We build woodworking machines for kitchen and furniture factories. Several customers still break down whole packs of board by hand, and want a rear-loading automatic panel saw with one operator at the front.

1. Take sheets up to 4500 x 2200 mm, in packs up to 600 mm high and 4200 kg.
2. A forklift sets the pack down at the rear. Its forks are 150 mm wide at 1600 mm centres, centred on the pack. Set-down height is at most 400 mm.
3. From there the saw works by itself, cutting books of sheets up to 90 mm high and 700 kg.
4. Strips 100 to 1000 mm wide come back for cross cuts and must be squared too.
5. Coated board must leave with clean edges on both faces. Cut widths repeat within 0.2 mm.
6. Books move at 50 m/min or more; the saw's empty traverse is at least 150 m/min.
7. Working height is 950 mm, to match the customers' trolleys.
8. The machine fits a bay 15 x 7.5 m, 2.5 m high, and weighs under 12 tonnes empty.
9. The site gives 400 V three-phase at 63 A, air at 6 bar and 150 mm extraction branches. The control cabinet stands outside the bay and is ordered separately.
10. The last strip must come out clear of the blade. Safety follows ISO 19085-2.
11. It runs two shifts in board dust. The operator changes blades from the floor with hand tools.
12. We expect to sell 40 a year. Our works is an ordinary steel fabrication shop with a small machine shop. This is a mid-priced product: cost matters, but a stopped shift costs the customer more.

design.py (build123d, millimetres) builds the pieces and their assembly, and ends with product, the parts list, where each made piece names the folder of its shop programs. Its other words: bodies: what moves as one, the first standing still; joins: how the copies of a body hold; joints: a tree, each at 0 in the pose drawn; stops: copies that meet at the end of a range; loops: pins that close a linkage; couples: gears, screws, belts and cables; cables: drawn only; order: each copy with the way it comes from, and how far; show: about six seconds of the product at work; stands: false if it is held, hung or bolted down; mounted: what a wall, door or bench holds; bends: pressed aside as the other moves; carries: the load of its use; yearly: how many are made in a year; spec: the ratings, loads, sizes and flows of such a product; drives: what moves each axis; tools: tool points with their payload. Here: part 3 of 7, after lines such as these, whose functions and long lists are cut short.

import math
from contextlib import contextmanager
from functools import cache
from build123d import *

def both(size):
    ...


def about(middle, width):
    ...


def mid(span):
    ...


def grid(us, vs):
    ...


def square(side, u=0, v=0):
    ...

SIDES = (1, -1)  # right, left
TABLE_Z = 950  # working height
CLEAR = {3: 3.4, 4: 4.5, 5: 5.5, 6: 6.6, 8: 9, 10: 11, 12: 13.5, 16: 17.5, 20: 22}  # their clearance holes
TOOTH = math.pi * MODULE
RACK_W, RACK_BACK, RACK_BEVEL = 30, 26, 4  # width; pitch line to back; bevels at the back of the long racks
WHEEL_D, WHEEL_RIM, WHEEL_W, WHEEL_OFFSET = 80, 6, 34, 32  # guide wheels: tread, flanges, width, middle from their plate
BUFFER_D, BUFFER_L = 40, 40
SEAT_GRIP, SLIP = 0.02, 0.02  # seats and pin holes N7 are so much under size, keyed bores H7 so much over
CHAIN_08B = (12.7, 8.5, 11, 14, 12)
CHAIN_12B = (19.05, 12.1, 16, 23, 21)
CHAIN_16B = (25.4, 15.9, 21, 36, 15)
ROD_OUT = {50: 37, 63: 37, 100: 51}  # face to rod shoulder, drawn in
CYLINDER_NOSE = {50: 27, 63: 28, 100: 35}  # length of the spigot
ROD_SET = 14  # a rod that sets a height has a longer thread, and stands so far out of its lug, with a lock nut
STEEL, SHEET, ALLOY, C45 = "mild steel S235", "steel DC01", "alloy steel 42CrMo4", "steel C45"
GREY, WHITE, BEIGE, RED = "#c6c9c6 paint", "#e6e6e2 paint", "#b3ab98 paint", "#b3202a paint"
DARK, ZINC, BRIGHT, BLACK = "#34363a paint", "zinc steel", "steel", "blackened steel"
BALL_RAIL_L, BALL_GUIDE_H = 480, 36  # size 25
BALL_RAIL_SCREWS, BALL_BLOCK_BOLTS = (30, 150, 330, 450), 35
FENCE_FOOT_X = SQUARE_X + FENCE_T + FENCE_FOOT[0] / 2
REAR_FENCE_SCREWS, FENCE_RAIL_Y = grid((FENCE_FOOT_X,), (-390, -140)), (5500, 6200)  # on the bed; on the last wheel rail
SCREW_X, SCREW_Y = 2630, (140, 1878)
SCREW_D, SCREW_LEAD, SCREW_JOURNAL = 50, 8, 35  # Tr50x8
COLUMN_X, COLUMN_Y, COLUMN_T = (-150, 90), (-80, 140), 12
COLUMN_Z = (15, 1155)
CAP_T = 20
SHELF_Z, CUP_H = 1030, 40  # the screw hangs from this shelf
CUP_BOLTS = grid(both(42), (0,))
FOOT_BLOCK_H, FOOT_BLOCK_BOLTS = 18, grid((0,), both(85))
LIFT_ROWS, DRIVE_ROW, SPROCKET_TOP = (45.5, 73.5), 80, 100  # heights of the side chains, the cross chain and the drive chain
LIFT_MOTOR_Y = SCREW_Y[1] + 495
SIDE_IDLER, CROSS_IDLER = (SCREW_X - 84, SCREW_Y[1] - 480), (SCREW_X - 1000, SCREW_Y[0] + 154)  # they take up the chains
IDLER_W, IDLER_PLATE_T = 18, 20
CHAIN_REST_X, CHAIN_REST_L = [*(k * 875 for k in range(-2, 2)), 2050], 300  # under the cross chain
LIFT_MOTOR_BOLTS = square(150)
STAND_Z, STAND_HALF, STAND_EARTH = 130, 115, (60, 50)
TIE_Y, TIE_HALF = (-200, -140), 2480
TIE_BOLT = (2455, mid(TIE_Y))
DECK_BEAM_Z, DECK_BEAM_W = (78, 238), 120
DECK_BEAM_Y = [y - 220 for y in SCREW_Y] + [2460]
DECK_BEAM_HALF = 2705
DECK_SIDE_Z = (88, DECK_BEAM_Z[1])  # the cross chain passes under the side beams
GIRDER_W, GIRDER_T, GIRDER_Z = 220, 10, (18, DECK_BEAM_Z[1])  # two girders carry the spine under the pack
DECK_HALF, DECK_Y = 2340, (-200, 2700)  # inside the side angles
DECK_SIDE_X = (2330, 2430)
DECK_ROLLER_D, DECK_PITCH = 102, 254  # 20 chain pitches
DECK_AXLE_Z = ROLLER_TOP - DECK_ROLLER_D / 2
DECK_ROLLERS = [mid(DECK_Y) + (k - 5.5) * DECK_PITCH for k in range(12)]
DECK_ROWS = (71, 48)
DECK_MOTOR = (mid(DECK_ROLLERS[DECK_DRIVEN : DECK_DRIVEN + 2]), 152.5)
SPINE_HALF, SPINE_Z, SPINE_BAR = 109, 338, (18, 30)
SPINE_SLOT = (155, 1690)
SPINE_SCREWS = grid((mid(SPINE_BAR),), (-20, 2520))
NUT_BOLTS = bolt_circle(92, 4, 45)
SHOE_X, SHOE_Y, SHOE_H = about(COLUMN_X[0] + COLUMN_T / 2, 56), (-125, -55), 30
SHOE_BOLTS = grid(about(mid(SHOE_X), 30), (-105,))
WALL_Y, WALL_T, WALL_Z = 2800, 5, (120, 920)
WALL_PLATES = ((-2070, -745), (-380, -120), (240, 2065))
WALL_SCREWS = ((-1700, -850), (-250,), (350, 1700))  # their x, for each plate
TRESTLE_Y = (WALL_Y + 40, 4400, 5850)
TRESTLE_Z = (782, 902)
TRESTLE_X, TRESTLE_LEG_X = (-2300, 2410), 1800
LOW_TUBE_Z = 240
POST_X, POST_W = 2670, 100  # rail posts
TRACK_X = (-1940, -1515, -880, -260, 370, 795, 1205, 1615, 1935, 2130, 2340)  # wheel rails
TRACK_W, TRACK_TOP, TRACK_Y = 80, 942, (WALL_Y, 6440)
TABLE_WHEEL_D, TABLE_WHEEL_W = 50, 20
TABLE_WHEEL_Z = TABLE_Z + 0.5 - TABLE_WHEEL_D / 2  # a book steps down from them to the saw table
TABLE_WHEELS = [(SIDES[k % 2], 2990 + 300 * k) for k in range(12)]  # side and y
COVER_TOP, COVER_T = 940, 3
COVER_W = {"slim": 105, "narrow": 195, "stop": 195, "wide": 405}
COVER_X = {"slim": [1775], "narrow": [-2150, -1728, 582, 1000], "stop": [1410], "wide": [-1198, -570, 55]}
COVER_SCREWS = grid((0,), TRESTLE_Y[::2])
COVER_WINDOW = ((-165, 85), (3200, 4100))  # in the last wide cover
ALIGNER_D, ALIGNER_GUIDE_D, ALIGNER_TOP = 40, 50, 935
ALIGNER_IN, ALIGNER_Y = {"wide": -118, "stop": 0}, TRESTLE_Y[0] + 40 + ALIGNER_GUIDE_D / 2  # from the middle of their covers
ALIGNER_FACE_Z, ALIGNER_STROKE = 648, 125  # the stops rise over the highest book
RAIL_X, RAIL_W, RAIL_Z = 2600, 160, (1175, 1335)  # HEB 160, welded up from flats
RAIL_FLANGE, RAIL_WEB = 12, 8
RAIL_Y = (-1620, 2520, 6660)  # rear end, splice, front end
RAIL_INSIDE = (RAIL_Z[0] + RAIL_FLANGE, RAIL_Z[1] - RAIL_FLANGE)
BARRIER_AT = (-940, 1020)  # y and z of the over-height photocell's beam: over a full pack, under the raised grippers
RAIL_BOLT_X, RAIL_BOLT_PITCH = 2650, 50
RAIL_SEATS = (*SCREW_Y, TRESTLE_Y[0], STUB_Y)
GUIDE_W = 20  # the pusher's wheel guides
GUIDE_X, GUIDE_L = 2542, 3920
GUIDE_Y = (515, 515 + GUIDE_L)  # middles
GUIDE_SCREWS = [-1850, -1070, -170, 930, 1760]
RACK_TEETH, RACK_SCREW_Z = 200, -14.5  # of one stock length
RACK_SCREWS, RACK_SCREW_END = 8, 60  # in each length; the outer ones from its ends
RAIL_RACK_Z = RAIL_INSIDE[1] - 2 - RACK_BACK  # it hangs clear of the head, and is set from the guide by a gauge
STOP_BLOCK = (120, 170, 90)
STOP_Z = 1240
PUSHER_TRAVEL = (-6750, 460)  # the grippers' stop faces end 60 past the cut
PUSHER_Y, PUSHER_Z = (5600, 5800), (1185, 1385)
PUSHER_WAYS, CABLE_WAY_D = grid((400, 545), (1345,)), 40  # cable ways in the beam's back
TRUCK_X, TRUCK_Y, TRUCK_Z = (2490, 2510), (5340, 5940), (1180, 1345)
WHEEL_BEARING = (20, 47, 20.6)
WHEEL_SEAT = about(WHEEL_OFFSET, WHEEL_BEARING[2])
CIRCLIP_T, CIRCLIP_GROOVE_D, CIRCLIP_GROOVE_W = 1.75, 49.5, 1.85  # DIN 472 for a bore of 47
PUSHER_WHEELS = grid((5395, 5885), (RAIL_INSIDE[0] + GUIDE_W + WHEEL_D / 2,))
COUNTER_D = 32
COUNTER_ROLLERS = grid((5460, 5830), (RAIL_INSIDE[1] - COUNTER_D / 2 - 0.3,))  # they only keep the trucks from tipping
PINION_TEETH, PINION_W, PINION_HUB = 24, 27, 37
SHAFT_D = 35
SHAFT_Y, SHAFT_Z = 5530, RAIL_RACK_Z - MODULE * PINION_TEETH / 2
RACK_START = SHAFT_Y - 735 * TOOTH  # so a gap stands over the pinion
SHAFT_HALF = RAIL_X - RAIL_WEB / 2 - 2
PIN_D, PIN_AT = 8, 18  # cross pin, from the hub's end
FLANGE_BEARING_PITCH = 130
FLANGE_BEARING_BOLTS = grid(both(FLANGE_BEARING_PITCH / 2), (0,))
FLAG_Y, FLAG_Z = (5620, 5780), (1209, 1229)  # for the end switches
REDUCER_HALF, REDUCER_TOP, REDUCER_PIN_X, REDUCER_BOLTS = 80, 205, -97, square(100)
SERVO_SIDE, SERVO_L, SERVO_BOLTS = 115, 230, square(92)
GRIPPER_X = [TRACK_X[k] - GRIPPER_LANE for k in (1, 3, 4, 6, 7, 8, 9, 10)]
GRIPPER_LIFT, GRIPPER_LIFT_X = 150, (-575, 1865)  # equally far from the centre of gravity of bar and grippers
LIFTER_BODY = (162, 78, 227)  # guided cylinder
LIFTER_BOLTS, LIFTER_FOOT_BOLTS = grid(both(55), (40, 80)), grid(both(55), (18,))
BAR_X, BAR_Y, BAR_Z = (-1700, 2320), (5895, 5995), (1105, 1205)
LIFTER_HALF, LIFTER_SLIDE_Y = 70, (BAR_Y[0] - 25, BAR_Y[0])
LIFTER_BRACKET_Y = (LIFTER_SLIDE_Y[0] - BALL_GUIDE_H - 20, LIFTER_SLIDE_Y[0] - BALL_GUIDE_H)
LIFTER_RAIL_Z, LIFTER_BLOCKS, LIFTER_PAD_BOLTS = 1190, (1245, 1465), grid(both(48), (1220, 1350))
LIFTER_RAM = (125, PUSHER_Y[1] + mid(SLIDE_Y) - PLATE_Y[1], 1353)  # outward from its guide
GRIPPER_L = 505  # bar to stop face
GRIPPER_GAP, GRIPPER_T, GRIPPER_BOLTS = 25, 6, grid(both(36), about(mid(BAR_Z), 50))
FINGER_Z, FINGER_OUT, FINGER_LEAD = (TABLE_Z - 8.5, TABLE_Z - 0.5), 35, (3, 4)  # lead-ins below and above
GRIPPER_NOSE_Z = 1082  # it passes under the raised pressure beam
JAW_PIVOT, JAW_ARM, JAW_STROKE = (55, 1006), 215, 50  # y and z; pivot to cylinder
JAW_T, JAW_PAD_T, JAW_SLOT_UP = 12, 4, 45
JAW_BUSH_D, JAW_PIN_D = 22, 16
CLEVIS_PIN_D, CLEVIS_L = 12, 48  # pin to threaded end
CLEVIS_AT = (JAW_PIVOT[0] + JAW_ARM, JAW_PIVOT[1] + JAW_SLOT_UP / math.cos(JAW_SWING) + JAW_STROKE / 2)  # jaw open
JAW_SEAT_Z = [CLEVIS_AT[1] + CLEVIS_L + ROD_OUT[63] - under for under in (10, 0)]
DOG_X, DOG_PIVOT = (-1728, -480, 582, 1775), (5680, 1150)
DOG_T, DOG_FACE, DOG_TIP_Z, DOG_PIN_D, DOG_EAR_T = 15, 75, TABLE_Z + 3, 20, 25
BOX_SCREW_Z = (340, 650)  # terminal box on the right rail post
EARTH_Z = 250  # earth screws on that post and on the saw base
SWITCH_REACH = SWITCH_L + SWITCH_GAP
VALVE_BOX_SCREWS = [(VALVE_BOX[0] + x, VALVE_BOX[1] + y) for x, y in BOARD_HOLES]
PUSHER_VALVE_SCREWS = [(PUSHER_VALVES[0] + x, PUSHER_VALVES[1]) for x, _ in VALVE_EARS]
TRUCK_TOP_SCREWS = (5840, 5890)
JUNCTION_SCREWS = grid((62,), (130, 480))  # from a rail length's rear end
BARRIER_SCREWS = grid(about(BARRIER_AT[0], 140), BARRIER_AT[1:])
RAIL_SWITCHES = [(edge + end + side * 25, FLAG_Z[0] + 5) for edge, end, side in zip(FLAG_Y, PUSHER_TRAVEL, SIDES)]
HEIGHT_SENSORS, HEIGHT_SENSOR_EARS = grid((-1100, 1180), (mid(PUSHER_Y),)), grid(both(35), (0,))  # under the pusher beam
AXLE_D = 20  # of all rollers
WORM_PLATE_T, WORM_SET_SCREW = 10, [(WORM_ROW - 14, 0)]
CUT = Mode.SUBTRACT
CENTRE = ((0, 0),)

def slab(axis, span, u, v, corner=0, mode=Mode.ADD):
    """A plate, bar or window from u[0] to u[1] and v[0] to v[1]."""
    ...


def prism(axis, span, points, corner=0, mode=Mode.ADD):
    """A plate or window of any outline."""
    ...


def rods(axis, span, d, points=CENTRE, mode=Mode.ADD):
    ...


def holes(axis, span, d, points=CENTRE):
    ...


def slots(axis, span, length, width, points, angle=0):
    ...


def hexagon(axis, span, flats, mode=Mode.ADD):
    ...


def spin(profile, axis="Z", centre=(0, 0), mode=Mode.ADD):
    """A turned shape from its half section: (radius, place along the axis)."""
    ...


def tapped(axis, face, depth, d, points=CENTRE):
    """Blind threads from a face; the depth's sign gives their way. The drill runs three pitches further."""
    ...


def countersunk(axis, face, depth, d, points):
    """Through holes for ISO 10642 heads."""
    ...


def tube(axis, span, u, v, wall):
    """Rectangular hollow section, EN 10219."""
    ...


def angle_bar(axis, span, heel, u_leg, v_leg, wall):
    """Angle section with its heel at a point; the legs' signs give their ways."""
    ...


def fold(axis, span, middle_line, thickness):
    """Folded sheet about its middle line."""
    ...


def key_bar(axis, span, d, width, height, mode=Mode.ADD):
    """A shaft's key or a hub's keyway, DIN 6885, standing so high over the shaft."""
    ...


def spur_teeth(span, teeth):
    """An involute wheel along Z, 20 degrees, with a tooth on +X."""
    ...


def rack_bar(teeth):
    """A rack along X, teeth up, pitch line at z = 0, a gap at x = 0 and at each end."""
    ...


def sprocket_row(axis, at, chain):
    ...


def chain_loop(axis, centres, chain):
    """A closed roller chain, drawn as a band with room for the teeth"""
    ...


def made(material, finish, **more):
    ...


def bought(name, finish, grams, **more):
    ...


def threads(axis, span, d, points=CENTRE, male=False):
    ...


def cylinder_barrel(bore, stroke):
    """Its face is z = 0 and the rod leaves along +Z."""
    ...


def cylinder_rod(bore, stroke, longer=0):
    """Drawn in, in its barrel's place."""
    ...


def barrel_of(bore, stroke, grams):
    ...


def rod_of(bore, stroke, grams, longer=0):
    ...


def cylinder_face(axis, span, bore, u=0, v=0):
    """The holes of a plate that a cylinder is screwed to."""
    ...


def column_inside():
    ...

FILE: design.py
@made(STEEL, GREY)
def make_column_cap():
    with BuildPart() as cap:
        slab("Z", both(CAP_T / 2), COLUMN_X, COLUMN_Y, corner=5)
        holes("Z", both(CAP_T / 2), 12, grid((RAIL_BOLT_X - SCREW_X,), both(RAIL_BOLT_PITCH / 2)))
    return cap.part


@made(STEEL, GREY)
def make_screw_shelf():
    """Open to the front, so that the screw slides in with the deck."""
    with BuildPart() as shelf:
        slab("Z", both(10), column_inside(), (-60, COLUMN_Y[1] - COLUMN_T))
        slots("Z", both(10), 150, SCREW_D + 4, [(0, SCREW_D / 2 + 2 - 75)], 90)
        holes("Z", both(10), CLEAR[8], CUP_BOLTS)
    return shelf.part


@made(STEEL, GREY)
def make_lift_stop():
    with BuildPart() as stop:
        slab("Y", (-50, 0), both(25), (0, 30))
    return stop.part


@made(STEEL, RED)
def make_floor_tie():
    """Holds the near columns apart and keeps feet from the cross chain."""
    with BuildPart() as tie:
        tube("X", both(TIE_HALF), TIE_Y, (COLUMN_Z[0], COLUMN_Z[0] + 50), 4)
        holes("Z", (0, 40), CLEAR[10], grid(both(TIE_BOLT[0]), TIE_BOLT[1:]))
        holes("Z", (40, 70), 18, grid(both(TIE_BOLT[0]), TIE_BOLT[1:]))  # for the screws' heads to pass
    return tie.part


@made("acetal (POM)", "black plastic")
def make_chain_rest():
    """Keeps a level chain from sagging off its sprockets: upright it suits the upper row, on its side the lower."""
    low, high = (row - CHAIN_12B[3] / 2 for row in LIFT_ROWS)
    with BuildPart() as rest:
        slab("Y", both(CHAIN_REST_L / 2), both(low / 2), (0, high))
        holes("Z", (0, high), CLEAR[8], grid((0,), both(20)))  # floor anchors
        holes("X", both(low / 2), CLEAR[8], [(0, high / 2)])
    return rest.part


@made(STEEL, BEIGE)
def make_deck_beam():
    with BuildPart() as beam:
        tube("X", both(DECK_BEAM_HALF), both(DECK_BEAM_W / 2), DECK_BEAM_Z, 10)
    return beam.part


@made(STEEL, BEIGE)
def make_deck_end_beam():
    with BuildPart() as beam:
        tube("X", both(DECK_SIDE_X[1]), (0, GIRDER_W), GIRDER_Z, GIRDER_T)
    return beam.part


@made(STEEL, BEIGE)
def make_deck_girder():
    with BuildPart() as girder:
        tube("X", both(DECK_SIDE_X[0]), (-GIRDER_W, 0), GIRDER_Z, GIRDER_T)
    return girder.part


@bought("safety edge 25 x 10, two contacts 24 V, self-adhesive", "black rubber", 1100, material="rubber EPDM")
def make_toe_edge():
    """Under the fascia: a foot on the floor tie stops the lift."""
    with BuildPart() as edge:
        slab("X", both(TIE_HALF), (DECK_Y[0] + 2, DECK_Y[0] + 27), (DECK_BEAM_Z[0] - 10, DECK_BEAM_Z[0]))
    return edge.part


@made(STEEL, BEIGE)
def make_deck_fascia():
    """A channel on the near beam, which carries the overhang of the first rollers."""
    half, depth = (DECK_BEAM_Z[1] - DECK_BEAM_Z[0]) / 2, DECK_BEAM_Y[0] - DECK_BEAM_W / 2 - DECK_Y[0]
    with BuildPart() as fascia:
        slab("X", both(DECK_BEAM_HALF), both(half), (0, depth))
        slab("X", both(DECK_BEAM_HALF), both(half - 8), (8, depth), mode=CUT)
    return fascia.part


def deck_bay(k):
    """The room between two cross beams."""
    return (DECK_BEAM_Y[k] + DECK_BEAM_W / 2, DECK_BEAM_Y[k + 1] - DECK_BEAM_W / 2)


def deck_side_beam(bay):
    tube("Y", deck_bay(bay), about(0, DECK_SIDE_X[1] - DECK_SIDE_X[0]), DECK_SIDE_Z, 8)


@made(STEEL, BEIGE)
def make_deck_side_beam():
    with BuildPart() as beam:
        deck_side_beam(0)
    return beam.part


@made(STEEL, BEIGE)
def make_deck_short_beam():
    with BuildPart() as beam:
        deck_side_beam(1)
    return beam.part


@made(STEEL, BEIGE)
def make_deck_middle_beam():
    """Carries the spine bars over the long bay"""
    with BuildPart() as beam:
        tube("Y", (deck_bay(0)[0], deck_bay(0)[1] - GIRDER_W), both(50), (DECK_BEAM_Z[1] - 120, DECK_BEAM_Z[1]), 6)
    return beam.part


@made(STEEL, "#d9d2c2 paint")
def make_deck_side_angle():
    with BuildPart() as side:
        angle_bar("Y", about(0, DECK_Y[1] - DECK_Y[0]), (DECK_HALF, DECK_BEAM_Z[1]), 90, 90, 8)
        holes("X", (DECK_HALF, DECK_HALF + 8), CLEAR[10], [(y - mid(DECK_Y), DECK_AXLE_Z) for y in DECK_ROLLERS])
    return side.part


@made(STEEL, DARK)
def make_spine_bar():
    """The inner ends of the roller axles drop into its notches."""
    with BuildPart() as bar:
        slab("X", about(0, SPINE_BAR[1] - SPINE_BAR[0]), (DECK_Y[0] + 10, DECK_Y[1] - 12), (DECK_BEAM_Z[1], SPINE_Z))
        slots("X", both(10), 100 + AXLE_D + 0.3, AXLE_D + 0.3, grid(DECK_ROLLERS, (DECK_AXLE_Z + 50.15,)), 90)
        tapped("Z", SPINE_Z, -12, 6, [(0, y) for _, y in SPINE_SCREWS])
    return bar.part


@made(STEEL, "#d5d9de paint")
def make_spine_cover():
    z, low = SPINE_Z + 1.5, DECK_BEAM_Z[1] + 6
    with BuildPart() as cover:
        fold("X", both(SPINE_HALF), [(DECK_Y[0], low), (DECK_Y[0], z), (DECK_Y[1], z), (DECK_Y[1], low)], 3)
        slab("Z", about(z, 4), both(15), SPINE_SLOT, corner=4, mode=CUT)
        holes("Z", about(z, 4), CLEAR[6], [(side * x, y) for x, y in SPINE_SCREWS for side in SIDES])
    return cover.part


@made(STEEL, BEIGE)
def make_deck_motor_plate():
    with BuildPart() as plate:
        slab("X", (0, WORM_PLATE_T), [y - DECK_MOTOR[0] for y in deck_bay(1)], both(56))
        worm_face(0, 0)
    return plate.part


@made(STEEL, "#c2b39a paint")
def make_nut_bracket():
    inner, outer = DECK_HALF + 100 - SCREW_X, DECK_BEAM_HALF - SCREW_X - 3
    neck, shoulder, back = column_inside()[0] + 8, COLUMN_Y[0] - 5, DECK_BEAM_Y[0] - SCREW_Y[0] - DECK_BEAM_W / 2 + 15
    with BuildPart() as bracket:
        prism("Z", both(10), [(inner, back), (outer, back), (outer, 110), (neck, 110), (neck, shoulder), (inner, shoulder)], corner=5)
        holes("Z", both(10), 71)
        holes("Z", both(10), CLEAR[10], NUT_BOLTS)
        holes("Z", both(10), 8, SHOE_BOLTS)
    return bracket.part


@made(STEEL, BEIGE)
def make_bracket_gusset():
    back, top = DECK_BEAM_Y[0] - SCREW_Y[0] + DECK_BEAM_W / 2, DECK_BEAM_Z[1]
    with BuildPart() as gusset:
        prism("X", both(6), [(back, top), (65, top), (65, top - 25), (back + 25, top - 135), (back, top - 135)])
    return gusset.part


@made("acetal (POM)", "black plastic")
def make_guide_shoe():
    """Straddles the front edge of a column's inner cheek, and bears on it when a book is pushed off."""
    with BuildPart() as shoe:
        slab("Z", (0, SHOE_H), about(0, SHOE_X[1] - SHOE_X[0]), SHOE_Y, corner=4)
        slab("Z", (0, SHOE_H), both(COLUMN_T / 2 + 0.4), (COLUMN_Y[0], 0), mode=CUT)
        slots("Z", (0, SHOE_H), 28, 12, [(0, COLUMN_Y[0] + 5.7)])  # room for the cheek's corners
        holes("Z", (0, SHOE_H), CLEAR[8], [(x - mid(SHOE_X), y) for x, y in SHOE_BOLTS])
    return shoe.part


LIFT_SCREW = "lead screw set Tr50x8, steel screw with bronze flange nut and safety nut"
THRUST_Z = SHELF_Z + CUP_H - 18  # underside of the thrust bearing


@bought(LIFT_SCREW, BLACK, 13500, threads=[{"male": True, "d": SCREW_JOURNAL, "pitch": 1.5, "from": (0, 0, THRUST_Z + 18), "to": (0, 0, THRUST_Z + 35)}])
def make_lift_screw():
    seat = COLUMN_Z[0] + FOOT_BLOCK_H + 1
    with BuildPart() as screw:
        rods("Z", (COLUMN_Z[0] + 1, seat), 24.9)
        rods("Z", (seat, THRUST_Z + 35), SCREW_JOURNAL)
        key_bar("Z", (seat + 3, SPROCKET_TOP - 17), SCREW_JOURNAL, 10, 3)
        rods("Z", (SPROCKET_TOP, SHELF_Z - 25), SCREW_D)
        rods("Z", (SHELF_Z - 25, THRUST_Z), 43)
    return screw.part


@bought(LIFT_SCREW, "#3a3026 bronze", 2900, threads=threads("Z", (0, -15), 10, NUT_BOLTS))
def make_lift_nut():
    """The safety nut runs unloaded under it, and catches the deck if the thread wears through."""
    with BuildPart() as nut:
        spin([(SCREW_D / 2 + 0.1, -64), (35, -64), (35, -19), (31, -19), (31, -15), (55, -15), (55, 0), (35, 0), (35, 50), (SCREW_D / 2 + 0.1, 58)])
        holes("Z", (-15, 0), 10, NUT_BOLTS)
    return nut.part


@made(C45, BLACK)
def make_thrust_cup():
    seat = (72 - SEAT_GRIP) / 2
    with BuildPart() as cup:
        spin([(31, 0), (54, 0), (54, CUP_H - 1), (53, CUP_H), (seat + 0.5, CUP_H), (seat, CUP_H - 0.5), (seat, CUP_H - 18), (31, CUP_H - 18)])
        tapped("Z", 0, 12, 8, CUP_BOLTS)
    return cup.part


def bearing_ring(bore, outside, width, inner):
    """One ring of a sealed bearing, standing on z = 0; the rolling parts count to the outer one."""
    split = bore + 0.3 * (outside - bore)
    rods("Z", (0, width), split if inner else outside)
    holes("Z", (0, width), bore if inner else split + 0.1)


@bought("taper roller bearing 30207, greased, sealed by Nilos rings", BRIGHT, 130)
def make_thrust_inner_ring():
    with BuildPart() as ring:
        bearing_ring(SCREW_JOURNAL, 72, 18, inner=True)
    return ring.part


@bought("taper roller bearing 30207, greased, sealed by Nilos rings", BRIGHT, 200)
def make_thrust_outer_ring():
    with BuildPart() as ring:
        bearing_ring(SCREW_JOURNAL, 72, 18, inner=False)
    return ring.part


@bought("self-locking shaft nut M35x1.5", BLACK, 110, threads=[{"male": False, "d": SCREW_JOURNAL, "pitch": 1.5, "from": (0, 0, 0), "to": (0, 0, 12)}])
def make_screw_lock_nut():
    with BuildPart() as nut:
        spin([(SCREW_JOURNAL / 2, 0), (22, 0), (26, 2.5), (26, 12), (SCREW_JOURNAL / 2, 12)])
        with PolarLocations(26, 4):
            Box(4, 5, 30, mode=CUT)
    return nut.part


@made("phosphor bronze", "bronze")
def make_screw_foot_block():
    with BuildPart() as block:
        slab("Y", both(100), both(25), (0, FOOT_BLOCK_H))
        holes("Z", (0, FOOT_BLOCK_H), 25)
        countersunk("Z", FOOT_BLOCK_H, -FOOT_BLOCK_H, 8, FOOT_BLOCK_BOLTS)
    return block.part


def keyed_sprocket(top, rows, bore):
    span = (COLUMN_Z[0] + FOOT_BLOCK_H + 1, top)
    rods("Z", span, 60)
    for row, chain in rows:
        sprocket_row("Z", row, chain)
    holes("Z", span, bore)
    key_bar("Z", span, SCREW_JOURNAL, 10, 3.3, CUT)


@bought("sprocket 12B, two rows of 21 teeth, bore 35 with keyway", BRIGHT, 2600)
def make_lift_sprocket():
    with BuildPart() as sprocket:
        keyed_sprocket(SPROCKET_TOP, [(row, CHAIN_12B) for row in LIFT_ROWS], SCREW_JOURNAL - SEAT_GRIP)
    return sprocket.part


@bought("sprocket pair on one hub, 12B 21 teeth and 16B 15 teeth, bore 35 with keyway", BRIGHT, 3000)
def make_lift_drive_sprocket():
    with BuildPart() as sprocket:
        keyed_sprocket(SPROCKET_TOP, [(LIFT_ROWS[0], CHAIN_12B), (DRIVE_ROW, CHAIN_16B)], SCREW_JOURNAL - SEAT_GRIP)
    return sprocket.part


@bought("sprocket 16B, 15 teeth, bore 35 with keyway and set screw M8", BRIGHT, 2000, threads=threads("Y", (30, SCREW_JOURNAL / 2), 8, [(0, LIFT_ROWS[0])]))
def make_lift_motor_sprocket():
    with BuildPart() as sprocket:
        keyed_sprocket(SPROCKET_TOP, [(DRIVE_ROW, CHAIN_16B)], SCREW_JOURNAL + SLIP)
        holes("Y", (0, 30), 8, [(0, LIFT_ROWS[0])])
    return sprocket.part


IDLER = "idler sprocket 12B, 21 teeth, on a sealed ball bearing, bore 16"


@bought(IDLER, BRIGHT, 900)
def make_lift_idler():
    with BuildPart() as idler:
        sprocket_row("Z", IDLER_W / 2, CHAIN_12B)
        holes("Z", both(2 * IDLER_W), 30.1)
    return idler.part


@bought(IDLER, BRIGHT, 60)
def make_lift_idler_ring():
    with BuildPart() as ring:
        rods("Z", (0, IDLER_W), 30)
        holes("Z", (0, IDLER_W), 16.2)
    return ring.part


@made(STEEL, GREY)
def make_idler_plate():
    """Shifts on its floor anchors far enough to take up a whole link."""
    with BuildPart() as plate:
        slab("Z", (0, IDLER_PLATE_T), both(85), both(125), corner=10)
        slots("Z", (0, IDLER_PLATE_T), 116, CLEAR[20], grid((0,), both(92)))
        holes("Z", (0, IDLER_PLATE_T), 16)
    return plate.part


def idler_sleeve(row):
    span = (IDLER_PLATE_T, row - IDLER_W / 2)
    rods("Z", span, 27)
    holes("Z", span, 17)


@made(STEEL, ZINC)
def make_low_idler_sleeve():
    with BuildPart() as sleeve:
        idler_sleeve(LIFT_ROWS[0])
    return sleeve.part


@made(STEEL, ZINC)
def make_high_idler_sleeve():
    with BuildPart() as sleeve:
        idler_sleeve(LIFT_ROWS[1])
    return sleeve.part


@bought("roller chain 12B, 204 links", BLACK, 4500)
def make_lift_side_chain():
    with BuildPart() as chain:
        chain_loop("Z", [*grid((0,), SCREW_Y), (SIDE_IDLER[0] - SCREW_X, SIDE_IDLER[1])], CHAIN_12B)
    return chain.part


@bought("roller chain 12B, 574 links", BLACK, 12600)
def make_lift_cross_chain():
    with BuildPart() as chain:
        chain_loop("Z", [*grid(both(SCREW_X), (0,)), (CROSS_IDLER[0], CROSS_IDLER[1] - SCREW_Y[0])], CHAIN_12B)
    return chain.part


@bought("roller chain 16B, 54 links", BLACK, 3700)
def make_lift_drive_chain():
    with BuildPart() as chain:
        chain_loop("Z", grid((0,), (SCREW_Y[1], LIFT_MOTOR_Y)), CHAIN_16B)
    return chain.part


@made(STEEL, GREY)
def make_lift_motor_stand():
    """Its slots let the drive chain be tensioned."""
    top = STAND_Z - 3
    with BuildPart() as stand:
        fold("Y", both(120), [(-STAND_HALF - 60, 3), (-STAND_HALF, 3), (-STAND_HALF, top), (STAND_HALF, top), (STAND_HALF, 3), (STAND_HALF + 60, 3)], 6)
        holes("Z", about(top, 8), 60)
        holes("Z", about(top, 8), CLEAR[12], LIFT_MOTOR_BOLTS)
        holes("X", about(STAND_HALF, 8), 6, [STAND_EARTH])
        slots("Z", (0, 6), 30, CLEAR[12], grid(both(STAND_HALF + 42), both(80)), 90)
    return stand.part


LIFT_MOTOR = "helical geared motor 400 V 4 kW 11.5:1, 125 rpm, 290 N m, with brake and encoder"


@bought(LIFT_MOTOR, DARK, 58000)
def make_lift_gearmotor():
    with BuildPart() as case:
        slab("Z", (0, 15), both(95), both(95), corner=12)
        spin([(0, 15), (80, 15), (86, 60), (86, 190), (92, 200), (92, 520), (70, 560), (45, 560), (45, 610), (0, 610)])
        slab("Y", (85, 150), both(55), (280, 400), corner=8)  # terminal box
        holes("Z", (0, 15), CLEAR[12], LIFT_MOTOR_BOLTS)
        holes("Z", (0, 120), SCREW_JOURNAL + 0.1)
    return case.part


@bought(LIFT_MOTOR, BRIGHT, 1500)
def make_lift_gearmotor_shaft():
    end = COLUMN_Z[0] + FOOT_BLOCK_H + 1 - STAND_Z
    with BuildPart() as shaft:
        rods("Z", (end, 119.5), SCREW_JOURNAL)
        key_bar("Z", (end + 3, SPROCKET_TOP - 2 - STAND_Z), SCREW_JOURNAL, 10, 3)
    return shaft.part


@bought("conveyor roller 102 x 2320, sealed bearings, double sprocket 08B", "#dcdde0 zinc steel", 16500)
def make_deck_roller():
    with BuildPart() as roller:
        roller_shell(DECK_ROLLER_D, (SPINE_HALF + 3, DECK_HALF - 4), DECK_ROWS)
    return roller.part


@bought("conveyor roller 102 x 2320, sealed bearings, double sprocket 08B", BRIGHT, 5700, threads=threads("X", (DECK_HALF, DECK_HALF - 22), 10))
def make_deck_axle():
    with BuildPart() as axle:
        rods("X", (SPINE_BAR[0], DECK_HALF), AXLE_D)
        holes("X", (DECK_HALF - 22, DECK_HALF), 10)
    return axle.part


@bought("roller chain 08B, 52 links", BLACK, 460)
def make_deck_chain():
    with BuildPart() as chain:
        chain_loop("X", grid(about(0, DECK_PITCH), (0,)), CHAIN_08B)
    return chain.part


@bought("roller chain 08B, 62 links", BLACK, 550)
def make_deck_drive_chain():
    with BuildPart() as chain:
        chain_loop("X", [(0, DECK_MOTOR[1] - DECK_AXLE_Z), (DECK_PITCH / 2, 0), (-DECK_PITCH / 2, 0)], CHAIN_08B)
    return chain.part


# ---- Support table ----
def trestle_tube(span):
    tube("X", span, both(40), TRESTLE_Z, 6)
    holes("Z", about(TRESTLE_Z[1], 14), 6, grid([*TRACK_X, *(x for kind in COVER_X for x in COVER_X[kind])], (0,)))


def wall_screws(plates=WALL_SCREWS, heights=(mid(TRESTLE_Z), LOW_TUBE_Z)):
    return grid([x for plate in plates for x in plate], heights)


@made(STEEL, GREY)
def make_entry_tube():
    with BuildPart() as entry:
        trestle_tube(both(POST_X - POST_W / 2))
        holes("Y", about(-40, 14), 6, wall_screws(heights=[mid(TRESTLE_Z)]))
    return entry.part


@made(STEEL, GREY)
def make_trestle_tube():
    with BuildPart() as trestle:
        trestle_tube(TRESTLE_X)
    return trestle.part

@made(STEEL, GREY)
def make_low_tube():
    with BuildPart() as low:
        tube("X", both(TRESTLE_LEG_X - 40), both(40), about(LOW_TUBE_Z, 80), 6)
        holes("Y", about(-40, 14), 6, wall_screws(heights=[LOW_TUBE_Z]))
    return low.part


@made(STEEL, GREY)
def make_trestle_leg():
    with BuildPart() as leg:
        tube("Z", (10, TRESTLE_Z[0]), both(40), both(40), 4)
    return leg.part


@made(STEEL, GREY)
def make_table_foot():
    with BuildPart() as foot:
        slab("Z", (0, 10), both(110), both(70), corner=10)
        holes("Z", (0, 10), CLEAR[12], grid((-85, 0, 85), (0,)))  # floor anchors, and a vent
    return foot.part


@made(STEEL, GREY)
def make_rail_post():
    with BuildPart() as post:
        tube("Z", (10, COLUMN_Z[1]), both(POST_W / 2), both(POST_W / 2), 6)
        holes("X", about(-POST_W / 2, 14), 6, grid((0,), (EARTH_Z, *BOX_SCREW_Z)))
    return post.part


@made(STEEL, GREY)
def make_post_cap():
    with BuildPart() as cap:
        slab("Z", (0, CAP_T), both(65), both(65), corner=5)
        holes("Z", (0, CAP_T), 12, grid((RAIL_BOLT_X - POST_X,), both(RAIL_BOLT_PITCH / 2)))
    return cap.part


@made(STEEL, WHITE)
def make_wheel_rail():
    with BuildPart() as rail:
        tube("Y", TRACK_Y, both(TRACK_W / 2), (TRESTLE_Z[1], TRACK_TOP), 6)
        holes("Z", about(TRESTLE_Z[1], 14), CLEAR[6], grid((0,), TRESTLE_Y))
        holes("Z", about(TRACK_TOP, 14), 11.5, grid((0,), TRESTLE_Y))  # for the screws' heads to pass
        holes("Z", about(TRACK_TOP, 14), 6, grid((FENCE_FOOT_X - TRACK_X[-1],), FENCE_RAIL_Y))
        for side in SIDES:
            holes("X", about(side * TRACK_W / 2, 14), 6, [(y, TABLE_WHEEL_Z) for s, y in TABLE_WHEELS if s == side])
    return rail.part


@bought("skate wheel 50 x 20 on ball bearing, with stud M6", "#2b2b2e plastic", 60, threads=threads("Z", (-8, 0), 6, male=True))
def make_table_wheel():
    """Stud and wheel are drawn as one piece that doesn't turn"""
    with BuildPart() as wheel:
        rods("Z", (-8, 0), 6)
        rods("Z", (0, 2), 14)
        rods("Z", (2, 2 + TABLE_WHEEL_W), TABLE_WHEEL_D)
    return wheel.part


def table_cover(kind):
    half, low, high = COVER_W[kind] / 2 - COVER_T / 2, TRESTLE_Z[1], COVER_TOP - COVER_T / 2
    fold("Y", TRACK_Y, [(-half, low), (-half, high), (half, high), (half, low)], COVER_T)
    holes("Z", about(high, 4), CLEAR[6], COVER_SCREWS)
    if kind in ALIGNER_IN:
        holes("Z", about(high, 4), 46, [(ALIGNER_IN[kind], ALIGNER_Y)])


@bought("spacer sleeve 12 x 6.4 x 35", ZINC, 22)
def make_cover_sleeve():
    span = (TRESTLE_Z[1], COVER_TOP - COVER_T)
    with BuildPart() as sleeve:
        rods("Z", span, 12)
        holes("Z", span, 6.4)
    return sleeve.part


@made(SHEET, WHITE)
def make_slim_cover():
    with BuildPart() as cover:
        table_cover("slim")
    return cover.part


@made(SHEET, WHITE)
def make_narrow_cover():
    with BuildPart() as cover:
        table_cover("narrow")
    return cover.part


@made(SHEET, WHITE)
def make_stop_cover():
    with BuildPart() as cover:
        table_cover("stop")
    return cover.part


@made(SHEET, WHITE)
def make_wide_cover():
    with BuildPart() as cover:
        table_cover("wide")
    return cover.part


@made(SHEET, WHITE)
def make_window_cover():
    with BuildPart() as cover:
        table_cover("wide")
        slab("Z", about(COVER_TOP, 6), *COVER_WINDOW, corner=10, mode=CUT)
    return cover.part


def wall_plate(k, slits=()):
    """The pack slides up this face, so its screws are sunk. Slits: x, width, z from and to."""
    slab("Y", (-WALL_T, 0), WALL_PLATES[k], WALL_Z, corner=4)
    for x, width, *span in slits:
        slots("Y", (-WALL_T, 0), span[1] - span[0], width, [(x, mid(span))], 90)
    countersunk("Y", -WALL_T, WALL_T, 6, wall_screws(WALL_SCREWS[k : k + 1]))


@made(STEEL, GREY)
def make_left_wall():
    with BuildPart() as wall:
        wall_plate(0, [(-1935, 14, 300, 580), (-1660, 40, 300, 590), (-1020, 44, 300, 720), (-1810, 10, 790, 940), (-1030, 10, 790, 940)])
    return wall.part


@made(STEEL, GREY)
def make_middle_wall():
    with BuildPart() as wall:
        wall_plate(1)
    return wall.part


@made(STEEL, GREY)
def make_right_wall():
    with BuildPart() as wall:
        wall_plate(2, [(480, 10, 430, 600), (1060, 10, 790, 940)])
    return wall.part


@made(STEEL, GREY)
def make_aligner_guide():
    """Takes the book's push off the piston rod"""
    span = (12, ALIGNER_TOP - ALIGNER_FACE_Z)
    with BuildPart() as guide:
        rods("Z", span, ALIGNER_GUIDE_D)
        holes("Z", span, ALIGNER_D + 1)
    return guide.part


@made(STEEL, GREY)
def make_aligner_plate():
    with BuildPart() as plate:
        slab("Z", (0, 12), both(38), both(38), corner=5)
        cylinder_face("Z", (0, 12), 50)
    return plate.part


@barrel_of(50, ALIGNER_STROKE, 1560)
def make_aligner_cylinder():
    with BuildPart() as barrel:
        cylinder_barrel(50, ALIGNER_STROKE)
    return barrel.part


@rod_of(50, ALIGNER_STROKE, 650)
def make_aligner_rod():
    with BuildPart() as rod:
        cylinder_rod(50, ALIGNER_STROKE)
    return rod.part


@made(C45, ZINC)
def make_aligner_stop():
    """Rises through a cover; the pusher squares the book against it."""
    with BuildPart() as stop:
        rods("Z", (0, ALIGNER_TOP - ALIGNER_FACE_Z - ROD_OUT[50]), ALIGNER_D)
        tapped("Z", 0, 20, 12)
    return stop.part


# ---- Pusher rails ----
def rail_span(k):
    return RAIL_Y[k : k + 2]


def within(span, points):
    return [p for p in points if span[0] < p[0] < span[1]]


def guide_screws():
    return [y + along for y in GUIDE_Y for along in GUIDE_SCREWS]


def rack_screws(lengths):
    length = RACK_TEETH * TOOTH
    pitch = (length - 2 * RACK_SCREW_END) / (RACK_SCREWS - 1)
    return [n * length + RACK_SCREW_END + k * pitch for n in range(lengths) for k in range(RACK_SCREWS)]


def rail_rack_screws():
    return [(RACK_START + along, RAIL_RACK_Z - RACK_SCREW_Z) for along in rack_screws(4)]


def stop_block_y():
    return (TRUCK_Y[0] + PUSHER_TRAVEL[0] - BUFFER_L - STOP_BLOCK[1] / 2, TRUCK_Y[1] + PUSHER_TRAVEL[1] + BUFFER_L + STOP_BLOCK[1] / 2)


def stop_block_bolts():
    return [(y + along, STOP_Z) for y in stop_block_y() for along in both(45)]


def rail_bolts():
    return [y + along for y in RAIL_SEATS for along in both(RAIL_BOLT_PITCH / 2)]


def rail_foot(k):
    z = both(RAIL_FLANGE / 2)
    slab("Z", z, both(RAIL_W / 2), rail_span(k))
    holes("Z", z, CLEAR[6], [(GUIDE_X - RAIL_X, y) for y, in within(rail_span(k), zip(guide_screws()))])
    holes("Z", z, CLEAR[12], [(RAIL_BOLT_X - RAIL_X, y) for y, in within(rail_span(k), zip(rail_bolts()))])


def rail_web(k):
    x = both(RAIL_WEB / 2)
    slab("X", x, rail_span(k), RAIL_INSIDE)
    holes("X", x, 8, within(rail_span(k), rail_rack_screws()))
    holes("X", x, CLEAR[12], within(rail_span(k), stop_block_bolts()))
    holes("X", x, 12, within(rail_span(k), RAIL_SWITCHES))


@made(STEEL, "#8f8574 paint")
def make_rear_rail_foot():
    with BuildPart() as flange:
        rail_foot(0)
    return flange.part


@made(STEEL, "#8f8574 paint")
def make_front_rail_foot():
    with BuildPart() as flange:
        rail_foot(1)
    return flange.part


@made(STEEL, "#9b8a70 paint")
def make_rear_rail_web():
    with BuildPart() as web:
        rail_web(0)
    return web.part


@made(STEEL, GREY)
def make_barrier_hanger():
    """Hangs the over-height photocell under a rail."""
    x, (y, z) = both(RAIL_WEB / 2), BARRIER_AT
    with BuildPart() as hanger:
        slab("X", x, about(y, 180), (z - 70, RAIL_Z[0]), corner=8)
        holes("X", x, 40, [BARRIER_AT])
        holes("X", x, 6, BARRIER_SCREWS)
    return hanger.part


@made(STEEL, "#9b8a70 paint")
def make_front_rail_web():
    with BuildPart() as web:
        rail_web(1)
        holes("X", both(RAIL_WEB / 2), 84, [(SHAFT_Y, SHAFT_Z)])  # the pinion goes in here
    return web.part


@made(STEEL, WHITE)
def make_rail_head():
    with BuildPart() as flange:
        slab("Y", (0, RAIL_Y[1] - RAIL_Y[0]), both(RAIL_W / 2), (0, RAIL_FLANGE))
        holes("Z", (0, RAIL_FLANGE), 6, JUNCTION_SCREWS)
    return flange.part


@made("wear steel 450 HB", BRIGHT)
def make_pusher_guide():
    with BuildPart() as guide:
        slab("Y", both(GUIDE_L / 2), both(GUIDE_W / 2), (0, GUIDE_W))
        tapped("Z", 0, 10, 6, grid((0,), GUIDE_SCREWS))
    return guide.part


def butted_rack(lengths):
    """Stock lengths, set end to end with a gauge rack and drawn as one"""
    rack_bar(lengths * RACK_TEETH)
    for side in SIDES:  # room for the weld in a rail's corner
        edge = side * RACK_W / 2
        prism("X", (0, lengths * RACK_TEETH * TOOTH), [(edge, -RACK_BACK), (edge - side * RACK_BEVEL, -RACK_BACK), (edge, RACK_BEVEL - RACK_BACK)], mode=CUT)
    holes("Y", both(RACK_W / 2), CLEAR[8], grid(rack_screws(lengths), (RACK_SCREW_Z,)))


@bought("rack module 3, 30 x 29, hardened and ground, four lengths of 1885", BLACK, 45000)
def make_pusher_rack():
    with BuildPart() as rack:
        butted_rack(4)
    return rack.part


@made(STEEL, GREY)
def make_stop_block():
    """Its back, at x = 0, is bolted to a rail's web."""
    width, length, height = STOP_BLOCK
    with BuildPart() as block:
        slab("Y", both(length / 2), (-width, 0), both(height / 2))
        tapped("X", 0, -20, 12, grid(both(45), (0,)))
        tapped("Y", length / 2, -18, 8, [(mid(TRUCK_X) - RAIL_X + RAIL_WEB / 2, 0)])
    return block.part


# ---- Pusher ----
@made(STEEL, "#d8dad8 paint")
def make_pusher_beam():
    with BuildPart() as beam:
        tube("X", both(TRUCK_X[0]), PUSHER_Y, PUSHER_Z, 8)
        holes("Z", about(PUSHER_Z[1], 18), 4, VALVE_BOX_SCREWS)
        holes("Z", about(PUSHER_Z[1], 18), 6, PUSHER_VALVE_SCREWS)
        holes("Y", about(PUSHER_Y[0], 18), CABLE_WAY_D, PUSHER_WAYS)
        holes("Z", about(PUSHER_Z[0], 18), 6, [(x + u, y) for x, y in HEIGHT_SENSORS for u, _ in HEIGHT_SENSOR_EARS])
    return beam.part


@made(STEEL, GREY)
def make_truck_plate():
    x = about(0, TRUCK_X[1] - TRUCK_X[0])
    with BuildPart() as truck:
        slab("X", x, TRUCK_Y, TRUCK_Z, corner=12)
        slab("X", x, (PUSHER_Y[0] - 10, PUSHER_Y[1] + 10), (TRUCK_Z[0], PUSHER_Z[1] + 10), corner=12)
        holes("X", x, SHAFT_D + 5, [(SHAFT_Y, SHAFT_Z)])
        holes("X", x, 16, PUSHER_WHEELS)
        holes("X", x, 15, COUNTER_ROLLERS)
        holes("X", x, 12, grid((SHAFT_Y,), about(SHAFT_Z, FLANGE_BEARING_PITCH)))
        tapped("Z", TRUCK_Z[1], -14, 6, grid((0,), TRUCK_TOP_SCREWS))
    return truck.part


@made(STEEL, GREY)
def make_switch_flag():
    with BuildPart() as flag:
        slab("Y", FLAG_Y, (TRUCK_X[1], RAIL_X + RAIL_WEB / 2 - SWITCH_REACH), FLAG_Z)
    return flag.part


def guide_wheel(groove, flanges, face=WHEEL_OFFSET + WHEEL_W / 2, hub=0):
    """Its bearing stands between a shoulder and a circlip."""
    (low, high), rim, seat = about(WHEEL_OFFSET, WHEEL_W), WHEEL_D / 2 + flanges, (WHEEL_BEARING[1] - SEAT_GRIP) / 2
    outside = [(rim - 1, low), (rim, low + 1), *groove, (rim, face - 1), (rim - 1, face)]
    if hub:
        outside += [(hub / 2, face), (hub / 2, high)]
    spin([(seat - 3, low), *outside, (seat + 0.5, high), (seat, high - 0.5), (seat, WHEEL_SEAT[0]), (seat - 3, WHEEL_SEAT[0])])
    flank = WHEEL_SEAT[1] + CIRCLIP_T
    holes("Z", (flank - CIRCLIP_GROOVE_W, flank), CIRCLIP_GROOVE_D)


@made("phosphor bronze", "bronze")
def make_pusher_wheel():
    (left, right), tread, rim = about(WHEEL_OFFSET, GUIDE_W + 0.4), WHEEL_D / 2, WHEEL_D / 2 + WHEEL_RIM
    with BuildPart() as wheel:
        guide_wheel([(rim, left), (tread, left), (tread, right), (rim, right)], WHEEL_RIM)
    return wheel.part


@made("phosphor bronze", "bronze")
def make_plain_wheel():
    """The left wheels float on their guide, so the rails needn't be parallel to a tenth."""
    with BuildPart() as wheel:
        guide_wheel([], 0)
    return wheel.part


@made(ALLOY, BLACK)
def make_wheel_stud():
    """Its collar bears on the plate at z = 0; an end washer clamps the bearing."""
    seat, low, end = WHEEL_BEARING[0] / 2, WHEEL_SEAT[0], WHEEL_SEAT[1] - 0.3
    with BuildPart() as stud:
        spin([(0, -49), (6.5, -49), (8, -47.5), (8, 0), (13.5, 0), (13.5, low), (seat, low), (seat, end - 0.5), (seat - 0.5, end), (0, end)])
        tapped("Z", end, -17, 8)
    return stud.part


@bought("double-row ball bearing 3204-2RS", BRIGHT, 60)
def make_wheel_inner_ring():
    with BuildPart() as ring:
        bearing_ring(*WHEEL_BEARING, inner=True)
    return ring.part


@bought("double-row ball bearing 3204-2RS", BRIGHT, 100)
def make_wheel_outer_ring():
    with BuildPart() as ring:
        bearing_ring(*WHEEL_BEARING, inner=False)
    return ring.part


@bought("circlip DIN 472 47 x 1.75", BLACK, 8, material="spring steel", flexible=True)
def make_circlip():
    """As it sits in its groove."""
    z, eyes = (0, CIRCLIP_T), grid((19.5,), both(8))
    with BuildPart() as clip:
        rods("Z", z, CIRCLIP_GROOVE_D)
        holes("Z", z, 42.7, [(1, 0)])
        rods("Z", z, 7, eyes)
        holes("Z", z, 2.5, eyes)
        slab("Z", z, (0, CIRCLIP_GROOVE_D), both(5), mode=CUT)
    return clip.part


@bought("large washer ISO 7093 M8", ZINC, 6)
def make_retaining_washer():
    with BuildPart() as washer:
        rods("Z", (0, 2), 24)
        holes("Z", (0, 2), 8.4)
    return washer.part


@bought("track roller 32 with stud M12 x 37 and eccentric collar 15", BRIGHT, 190, threads=threads("Z", (-37, -18), 12, male=True))
def make_counter_roller():
    """Set up to the rail's head by turning its stud. Stud and roller are drawn as one piece"""
    with BuildPart() as roller:
        rods("Z", (-37, -18), 12)
        rods("Z", (-18, 0), 15 - SLIP)
        rods("Z", (0, 16), 24)
        rods("Z", (16, 34), COUNTER_D)
    return roller.part


def cross_shaft(half, pins):
    """Bright bar h9."""
    rods("X", both(half), SHAFT_D)
    holes("Y", both(SHAFT_D), PIN_D - SEAT_GRIP, grid(both(pins), (0,)))


@made(C45, BRIGHT)
def make_torsion_shaft():
    with BuildPart() as shaft:
        cross_shaft(SHAFT_HALF, SHAFT_HALF - PINION_W - PINION_HUB + PIN_AT)
        holes("Y", both(SHAFT_D), PIN_D - SEAT_GRIP, [(REDUCER_PIN_X, 0)])
    return shaft.part


@made(ALLOY, BLACK)
def make_shaft_pinion():
    with BuildPart() as pinion:
        spin([(0, 0), (27, 0), (28, 1), (28, PINION_HUB), (0, PINION_HUB)])
        spur_teeth((PINION_HUB, PINION_HUB + PINION_W), PINION_TEETH)
        holes("Z", (0, PINION_HUB + PINION_W), SHAFT_D + 0.04)
        holes("Y", both(28), PIN_D - SEAT_GRIP, [(0, PIN_AT)])
    return pinion.part


@bought("hardened parallel pin ISO 8734 8 x 55", BRIGHT, 22)
def make_cross_pin():
    with BuildPart() as pin:
        rods("Z", (0, 55), PIN_D)
    return pin.part


FLANGE_BEARING = "oval flange bearing unit FYTB 35, with set screw"


@bought(FLANGE_BEARING, DARK, 800)
def make_flange_bearing():
    with BuildPart() as housing:
        prism("Z", (0, 13), [(-78, -10), (-78, 10), (-25, 41), (25, 41), (78, 10), (78, -10), (25, -41), (-25, -41)], corner=10)
        rods("Z", (0, 30), 96)
        holes("Z", (0, 30), 46.1)
        holes("Z", (0, 13), 14, FLANGE_BEARING_BOLTS)
    return housing.part


@bought(FLANGE_BEARING, BRIGHT, 200, threads=threads("Y", (23, SHAFT_D / 2), 6, [(0, 36)]))
def make_flange_bearing_ring():
    with BuildPart() as ring:
        rods("Z", (2, 42), 46)
        holes("Z", (2, 42), SHAFT_D + 0.02)
        holes("Y", (0, 23), 6, [(0, 36)])
    return ring.part


@made(STEEL, GREY)
def make_reducer_plate():
    with BuildPart() as plate:
        slab("X", (0, 12), (-70, PUSHER_Y[0] - SHAFT_Y), (-70, 64))
        holes("X", (0, 12), 66)
        holes("X", (0, 12), CLEAR[8], REDUCER_BOLTS)
    return plate.part


REDUCER = "right-angle reducer 16:1, hollow shaft 35 with cross hole"


@bought(REDUCER, "#9a9c98 paint", 11000, threads=threads("X", (REDUCER_HALF, REDUCER_HALF - 18), 8, REDUCER_BOLTS) + threads("Z", (REDUCER_TOP, REDUCER_TOP - 18), 8, SERVO_BOLTS))
def make_pusher_reducer():
    with BuildPart() as case:
        slab("X", both(REDUCER_HALF), both(67), (-100, 110), corner=20)
        spin([(0, -95), (40, -95), (46, -60), (0, -60)], "Y", (0, 20))  # cover of the bevel stage
        rods("Z", (110, REDUCER_TOP - 20), 100)
        slab("Z", (REDUCER_TOP - 20, REDUCER_TOP), both(SERVO_SIDE / 2), both(SERVO_SIDE / 2), corner=8)
        holes("X", both(REDUCER_HALF), 55.1)
        holes("Z", (0, 60), 26.1)
        holes("Z", (59.9, REDUCER_TOP - 5.9), 36.1)
        holes("Z", (REDUCER_TOP - 6, REDUCER_TOP), 32)
        holes("X", (REDUCER_HALF - 18, REDUCER_HALF), 8, REDUCER_BOLTS)
        holes("Z", (REDUCER_TOP - 18, REDUCER_TOP), 8, SERVO_BOLTS)
    return case.part


@bought(REDUCER, BRIGHT, 2200)
def make_pusher_reducer_output():
    with BuildPart() as sleeve:
        rods("X", (REDUCER_PIN_X - PIN_AT, REDUCER_HALF - 1), 55)
        holes("X", both(REDUCER_HALF + 40), SHAFT_D + 0.04)
        holes("Y", both(28), PIN_D - SEAT_GRIP, [(REDUCER_PIN_X, 0)])
    return sleeve.part


def reducer_input(span):
    """A quill that takes the servo's keyed shaft."""
    rods("Z", span, 36)
    holes("Z", (span[1] - 45, span[1]), 24.02)
    key_bar("Z", (span[1] - 45, span[1]), 24, 8.02, 3.3, CUT)


@bought(REDUCER, BRIGHT, 700)
def make_pusher_reducer_input():
    with BuildPart() as quill:
        reducer_input((60, REDUCER_TOP - 6))
        rods("Z", (27.7, 60), 26)
    return quill.part


SERVO = "servo motor 400 V 3 kW, 4500 rpm, 6.4 N m, with resolver and brake"


@bought(SERVO, "#1d1e20 paint", 7200)
def make_servo():
    half, flat = SERVO_SIDE / 2, 32
    with BuildPart() as case:
        slab("Z", (0, 14), both(half), both(half), corner=8)
        slab("Z", (14, SERVO_L - 40), both(half), both(flat))
        slab("Z", (14, SERVO_L - 40), both(flat), both(half))
        rods("Z", (14, SERVO_L), 104)
        rods("X", (0, half + 25), 26, grid((0,), (SERVO_L - 60, SERVO_L - 20)))  # power and resolver sockets
        holes("Z", (0, 14), CLEAR[8], SERVO_BOLTS)
        holes("Z", (0, 40), 24.1)
        holes("Z", (30, 150), 60)
    return case.part


@bought(SERVO, BRIGHT, 1800)
def make_servo_rotor():
    with BuildPart() as rotor:
        rods("Z", (-50, 31), 24)
        key_bar("Z", (-46, -10), 24, 8, 3)
        rods("Z", (31, 149), 59)
    return rotor.part


# ---- Grippers ----
def lifter_rail_screws():
    return grid((0,), [LIFTER_RAIL_Z + z for z in BALL_RAIL_SCREWS])


def lifter_block_bolts():
    return [p for z in LIFTER_BLOCKS for p in square(BALL_BLOCK_BOLTS, 0, z)]


@made(STEEL, "#d8dad8 paint")
def make_lifter_pad():
    y = (PUSHER_Y[1], LIFTER_BRACKET_Y[0])
    with BuildPart() as pad:
        slab("Z", about(mid(PUSHER_Z), 166), both(20), y)
        holes("Y", y, 10, [(0, z) for x, z in LIFTER_PAD_BOLTS if x > 0])
    return pad.part


@made(STEEL, WHITE)
def make_lifter_bracket():
    """Bolted to pads on the pusher beam, it carries a ball rail of the gripper bar."""
    with BuildPart() as bracket:
        slab("Y", LIFTER_BRACKET_Y, both(LIFTER_HALF), (LIFTER_RAIL_Z, LIFTER_RAIL_Z + BALL_RAIL_L), corner=8)
        holes("Y", LIFTER_BRACKET_Y, CLEAR[6], lifter_rail_screws())
        holes("Y", LIFTER_BRACKET_Y, CLEAR[10], LIFTER_PAD_BOLTS)
    return bracket.part


@made(STEEL, GREY)
def make_lifter_slide():
    """Its two ball blocks take the grippers' overhang."""
    with BuildPart() as plate:
        slab("Y", LIFTER_SLIDE_Y, both(LIFTER_HALF), (BAR_Z[0], LIFTER_BLOCKS[1] + 40), corner=8)
        holes("Y", LIFTER_SLIDE_Y, CLEAR[6], lifter_block_bolts())
    return plate.part


@made(STEEL, GREY)
def make_lifter_lug():
    x, y, _ = LIFTER_RAM
    with BuildPart() as lug:
        slab("Z", both(12.5), (LIFTER_HALF, x + 22), (y - 20, LIFTER_SLIDE_Y[1]))
        holes("Z", both(12.5), 12, [(x, y)])
    return lug.part


@barrel_of(63, GRIPPER_LIFT, 2450)
def make_gripper_lift_cylinder():
    with BuildPart() as barrel:
        cylinder_barrel(63, GRIPPER_LIFT)
    return barrel.part


@rod_of(63, GRIPPER_LIFT, 850, ROD_SET)
def make_gripper_lift_rod():
    """Turning it sets the fingers' height in their grooves."""
    with BuildPart() as rod:
        cylinder_rod(63, GRIPPER_LIFT, ROD_SET)
    return rod.part


LIFTER = "guided air cylinder 63 x 150, 6 bar, with end switches"


@bought(LIFTER, "aluminium", 6200, threads=threads("Y", (39, 19), 10, LIFTER_BOLTS))
def make_lifter_body():
    width, depth, height = LIFTER_BODY
    with BuildPart() as body:
        slab("Z", (14, 14 + height), both(width / 2), both(depth / 2), corner=5)
        holes("Z", (14, 14 + height), 25.1, grid(both(55), (-14,)))
        holes("Z", (14, 45), 20.1)
        holes("Z", (45, 65 + GRIPPER_LIFT), 63)
        holes("Y", (19, 39), 10, LIFTER_BOLTS)
    return body.part


@bought(LIFTER, "chrome", 3000, threads=threads("Z", (0, 12), 10, LIFTER_FOOT_BOLTS))
def make_lifter_plate():
    width, depth, _ = LIFTER_BODY
    with BuildPart() as plate:
        slab("Z", (0, 12), both(width / 2 - 2), both(depth / 2 - 4), corner=5)
        rods("Z", (12, 240), 25, grid(both(55), (-14,)))
        rods("Z", (12, 45 + GRIPPER_LIFT), 20)
        rods("Z", (45 + GRIPPER_LIFT, 65 + GRIPPER_LIFT), 62.9)
        holes("Z", (0, 12), 10, LIFTER_FOOT_BOLTS)
    return plate.part


@made(STEEL, GREY)
def make_gripper_bar():
    with BuildPart() as bar:
        tube("X", BAR_X, BAR_Y, BAR_Z, 8)
        holes("Y", about(BAR_Y[1], 18), 8, [(x + u, z) for x in GRIPPER_X for u, z in GRIPPER_BOLTS])
    return bar.part


@made(STEEL, WHITE)
def make_gripper_flange():
    with BuildPart() as flange:
        slab("Y", (0, 12), both(52), (BAR_Z[0] - 25, BAR_Z[1]), corner=6)
        holes("Y", (0, 12), CLEAR[8], GRIPPER_BOLTS)
    return flange.part


@made(STEEL, WHITE)
def make_gripper_side():
    """Its front edge is the stop face for the book."""
    x, nose, sole, (ram, _), seat = both(GRIPPER_T / 2), GRIPPER_L, FINGER_Z[0], CLEVIS_AT, round(JAW_SEAT_Z[0], 2)
    under = [(12, BAR_Z[0] - 25), (25, TABLE_Z + 28), (nose - 160, TABLE_Z + 15), (nose - 120, sole), (nose - FINGER_LEAD[0], sole), (nose, sole + FINGER_LEAD[0])]
    over = [(nose, GRIPPER_NOSE_Z), (nose - 70, GRIPPER_NOSE_Z), (ram + 110, BAR_Z[0]), (ram + 52, seat), (ram - 70, seat), (60, BAR_Z[1] - 10), (12, BAR_Z[1] - 10)]
    with BuildPart() as side:
        prism("X", x, under + over)
        holes("X", x, 56, [(115, 1115), (400, 1030)])
        holes("X", x, 24, [CLEVIS_AT])  # the clevis pin goes in here
        slab("X", x, about(ram, 48), about(seat, 2 * (CYLINDER_NOSE[63] - 7)), corner=3, mode=CUT)  # room for the cylinder's spigot
        holes("X", x, JAW_PIN_D, [JAW_PIVOT])
    return side.part


@made(STEEL, WHITE)
def make_gripper_finger():
    (low, high), tip = FINGER_Z, GRIPPER_L + FINGER_OUT
    with BuildPart() as finger:
        slab("Y", (GRIPPER_L - 110, tip), both(GRIPPER_GAP / 2), (low, high))
        for end, lead in zip((0, -1), FINGER_LEAD):
            chamfer(finger.edges().filter_by(Axis.X).group_by(Axis.Y)[-1].sort_by(Axis.Z)[end], lead)
    return finger.part


@made(STEEL, WHITE)
def make_gripper_seat():
    with BuildPart() as seat:
        slab("Z", (0, 10), both(42), both(50), corner=5)
        cylinder_face("Z", (0, 10), 63)
    return seat.part


def jaw_tip():
    return GRIPPER_L + FINGER_OUT - 6 - JAW_PIVOT[0]


@made(STEEL, BLACK)
def make_jaw():
    """A lever about its pivot, drawn level. The clevis pin runs in its slot."""
    x, tip, low, top = both(JAW_T / 2), jaw_tip(), JAW_PAD_T, JAW_SLOT_UP + 18
    outline = [(-22, -22), (30, -22), (110, low), (tip, low), (tip, low + 14), (JAW_ARM + 45, top), (JAW_ARM - 30, top), (-22, 22)]
    with BuildPart() as jaw:
        prism("X", x, outline, corner=4)
        holes("X", x, JAW_BUSH_D, CENTRE)
        slots("X", x, CLEVIS_PIN_D + 16, CLEVIS_PIN_D + 0.3, [(JAW_ARM + 1.5, JAW_SLOT_UP)])
    return jaw.part


@made("phosphor bronze", "bronze")
def make_jaw_bush():
    """Keeps the jaw in the middle between the gripper's sides."""
    outside, end = (JAW_BUSH_D + 0.06) / 2, GRIPPER_GAP / 2 - 0.3
    with BuildPart() as bush:
        spin([(JAW_PIN_D / 2 + 0.02, -end), (outside - 0.5, -end), (outside, 0.5 - end), (outside, end - 0.5), (outside - 0.5, end), (JAW_PIN_D / 2 + 0.02, end)])
    return bush.part


@made("rubber NBR", "#2f7d4f rubber")
def make_jaw_pad():
    with BuildPart() as pad:
        slab("Z", (0, JAW_PAD_T), both(JAW_T / 2), (jaw_tip() - 30, jaw_tip() - 4), corner=2)
    return pad.part


@barrel_of(63, JAW_STROKE, 1750)
def make_jaw_cylinder():
    with BuildPart() as barrel:
        cylinder_barrel(63, JAW_STROKE)
    return barrel.part


@rod_of(63, JAW_STROKE, 570)
def make_jaw_rod():
    with BuildPart() as rod:
        cylinder_rod(63, JAW_STROKE)
    return rod.part


@bought("rod clevis DIN 71752 12 x 24, M12", ZINC, 120, threads=threads("Z", (CLEVIS_L, 24), 12))
def make_clevis():
    with BuildPart() as clevis:
        slab("Z", (-14, 30), both(12), both(12))
        rods("Z", (30, CLEVIS_L), 20)
        slab("Z", (-14, 24), both(JAW_T / 2 + 0.15), both(12), mode=CUT)
        holes("Z", (24, CLEVIS_L), 12)
        holes("X", both(12), CLEVIS_PIN_D - 0.04)
    return clevis.part


@bought("grooved pin ISO 8740 12 x 24", BRIGHT, 21)
def make_clevis_pin():
    with BuildPart() as pin:
        rods("X", both(12), CLEVIS_PIN_D)
    return pin.part


def shoulder_screw(d, length, thread, thread_length, head):
    """ISO 7379, with the underside of its head at z = 0."""
    rods("Z", (0, 0.7 * d), head)
    rods("Z", (-length, 0), d - 0.06)
    rods("Z", (-length - thread_length, -length), thread)
    hexagon("Z", (0.3 * d, d), d / 2, CUT)


@bought("shoulder screw ISO 7379 16 x 40, M12", BLACK, 110, threads=threads("Z", (-40, -58), 12, male=True))
def make_jaw_pin():
    with BuildPart() as pin:
        shoulder_screw(JAW_PIN_D, 40, 12, 18, 24)
    return pin.part


# ---- Push-off dogs ----
@made(STEEL, "#d8dad8 paint")
def make_dog_ear():
    x = (-DOG_EAR_T, 0)
    with BuildPart() as ear:
        slab("X", x, both(40), (-35, PUSHER_Z[0] - DOG_PIVOT[1]))
        holes("X", x, 16)
    return ear.part
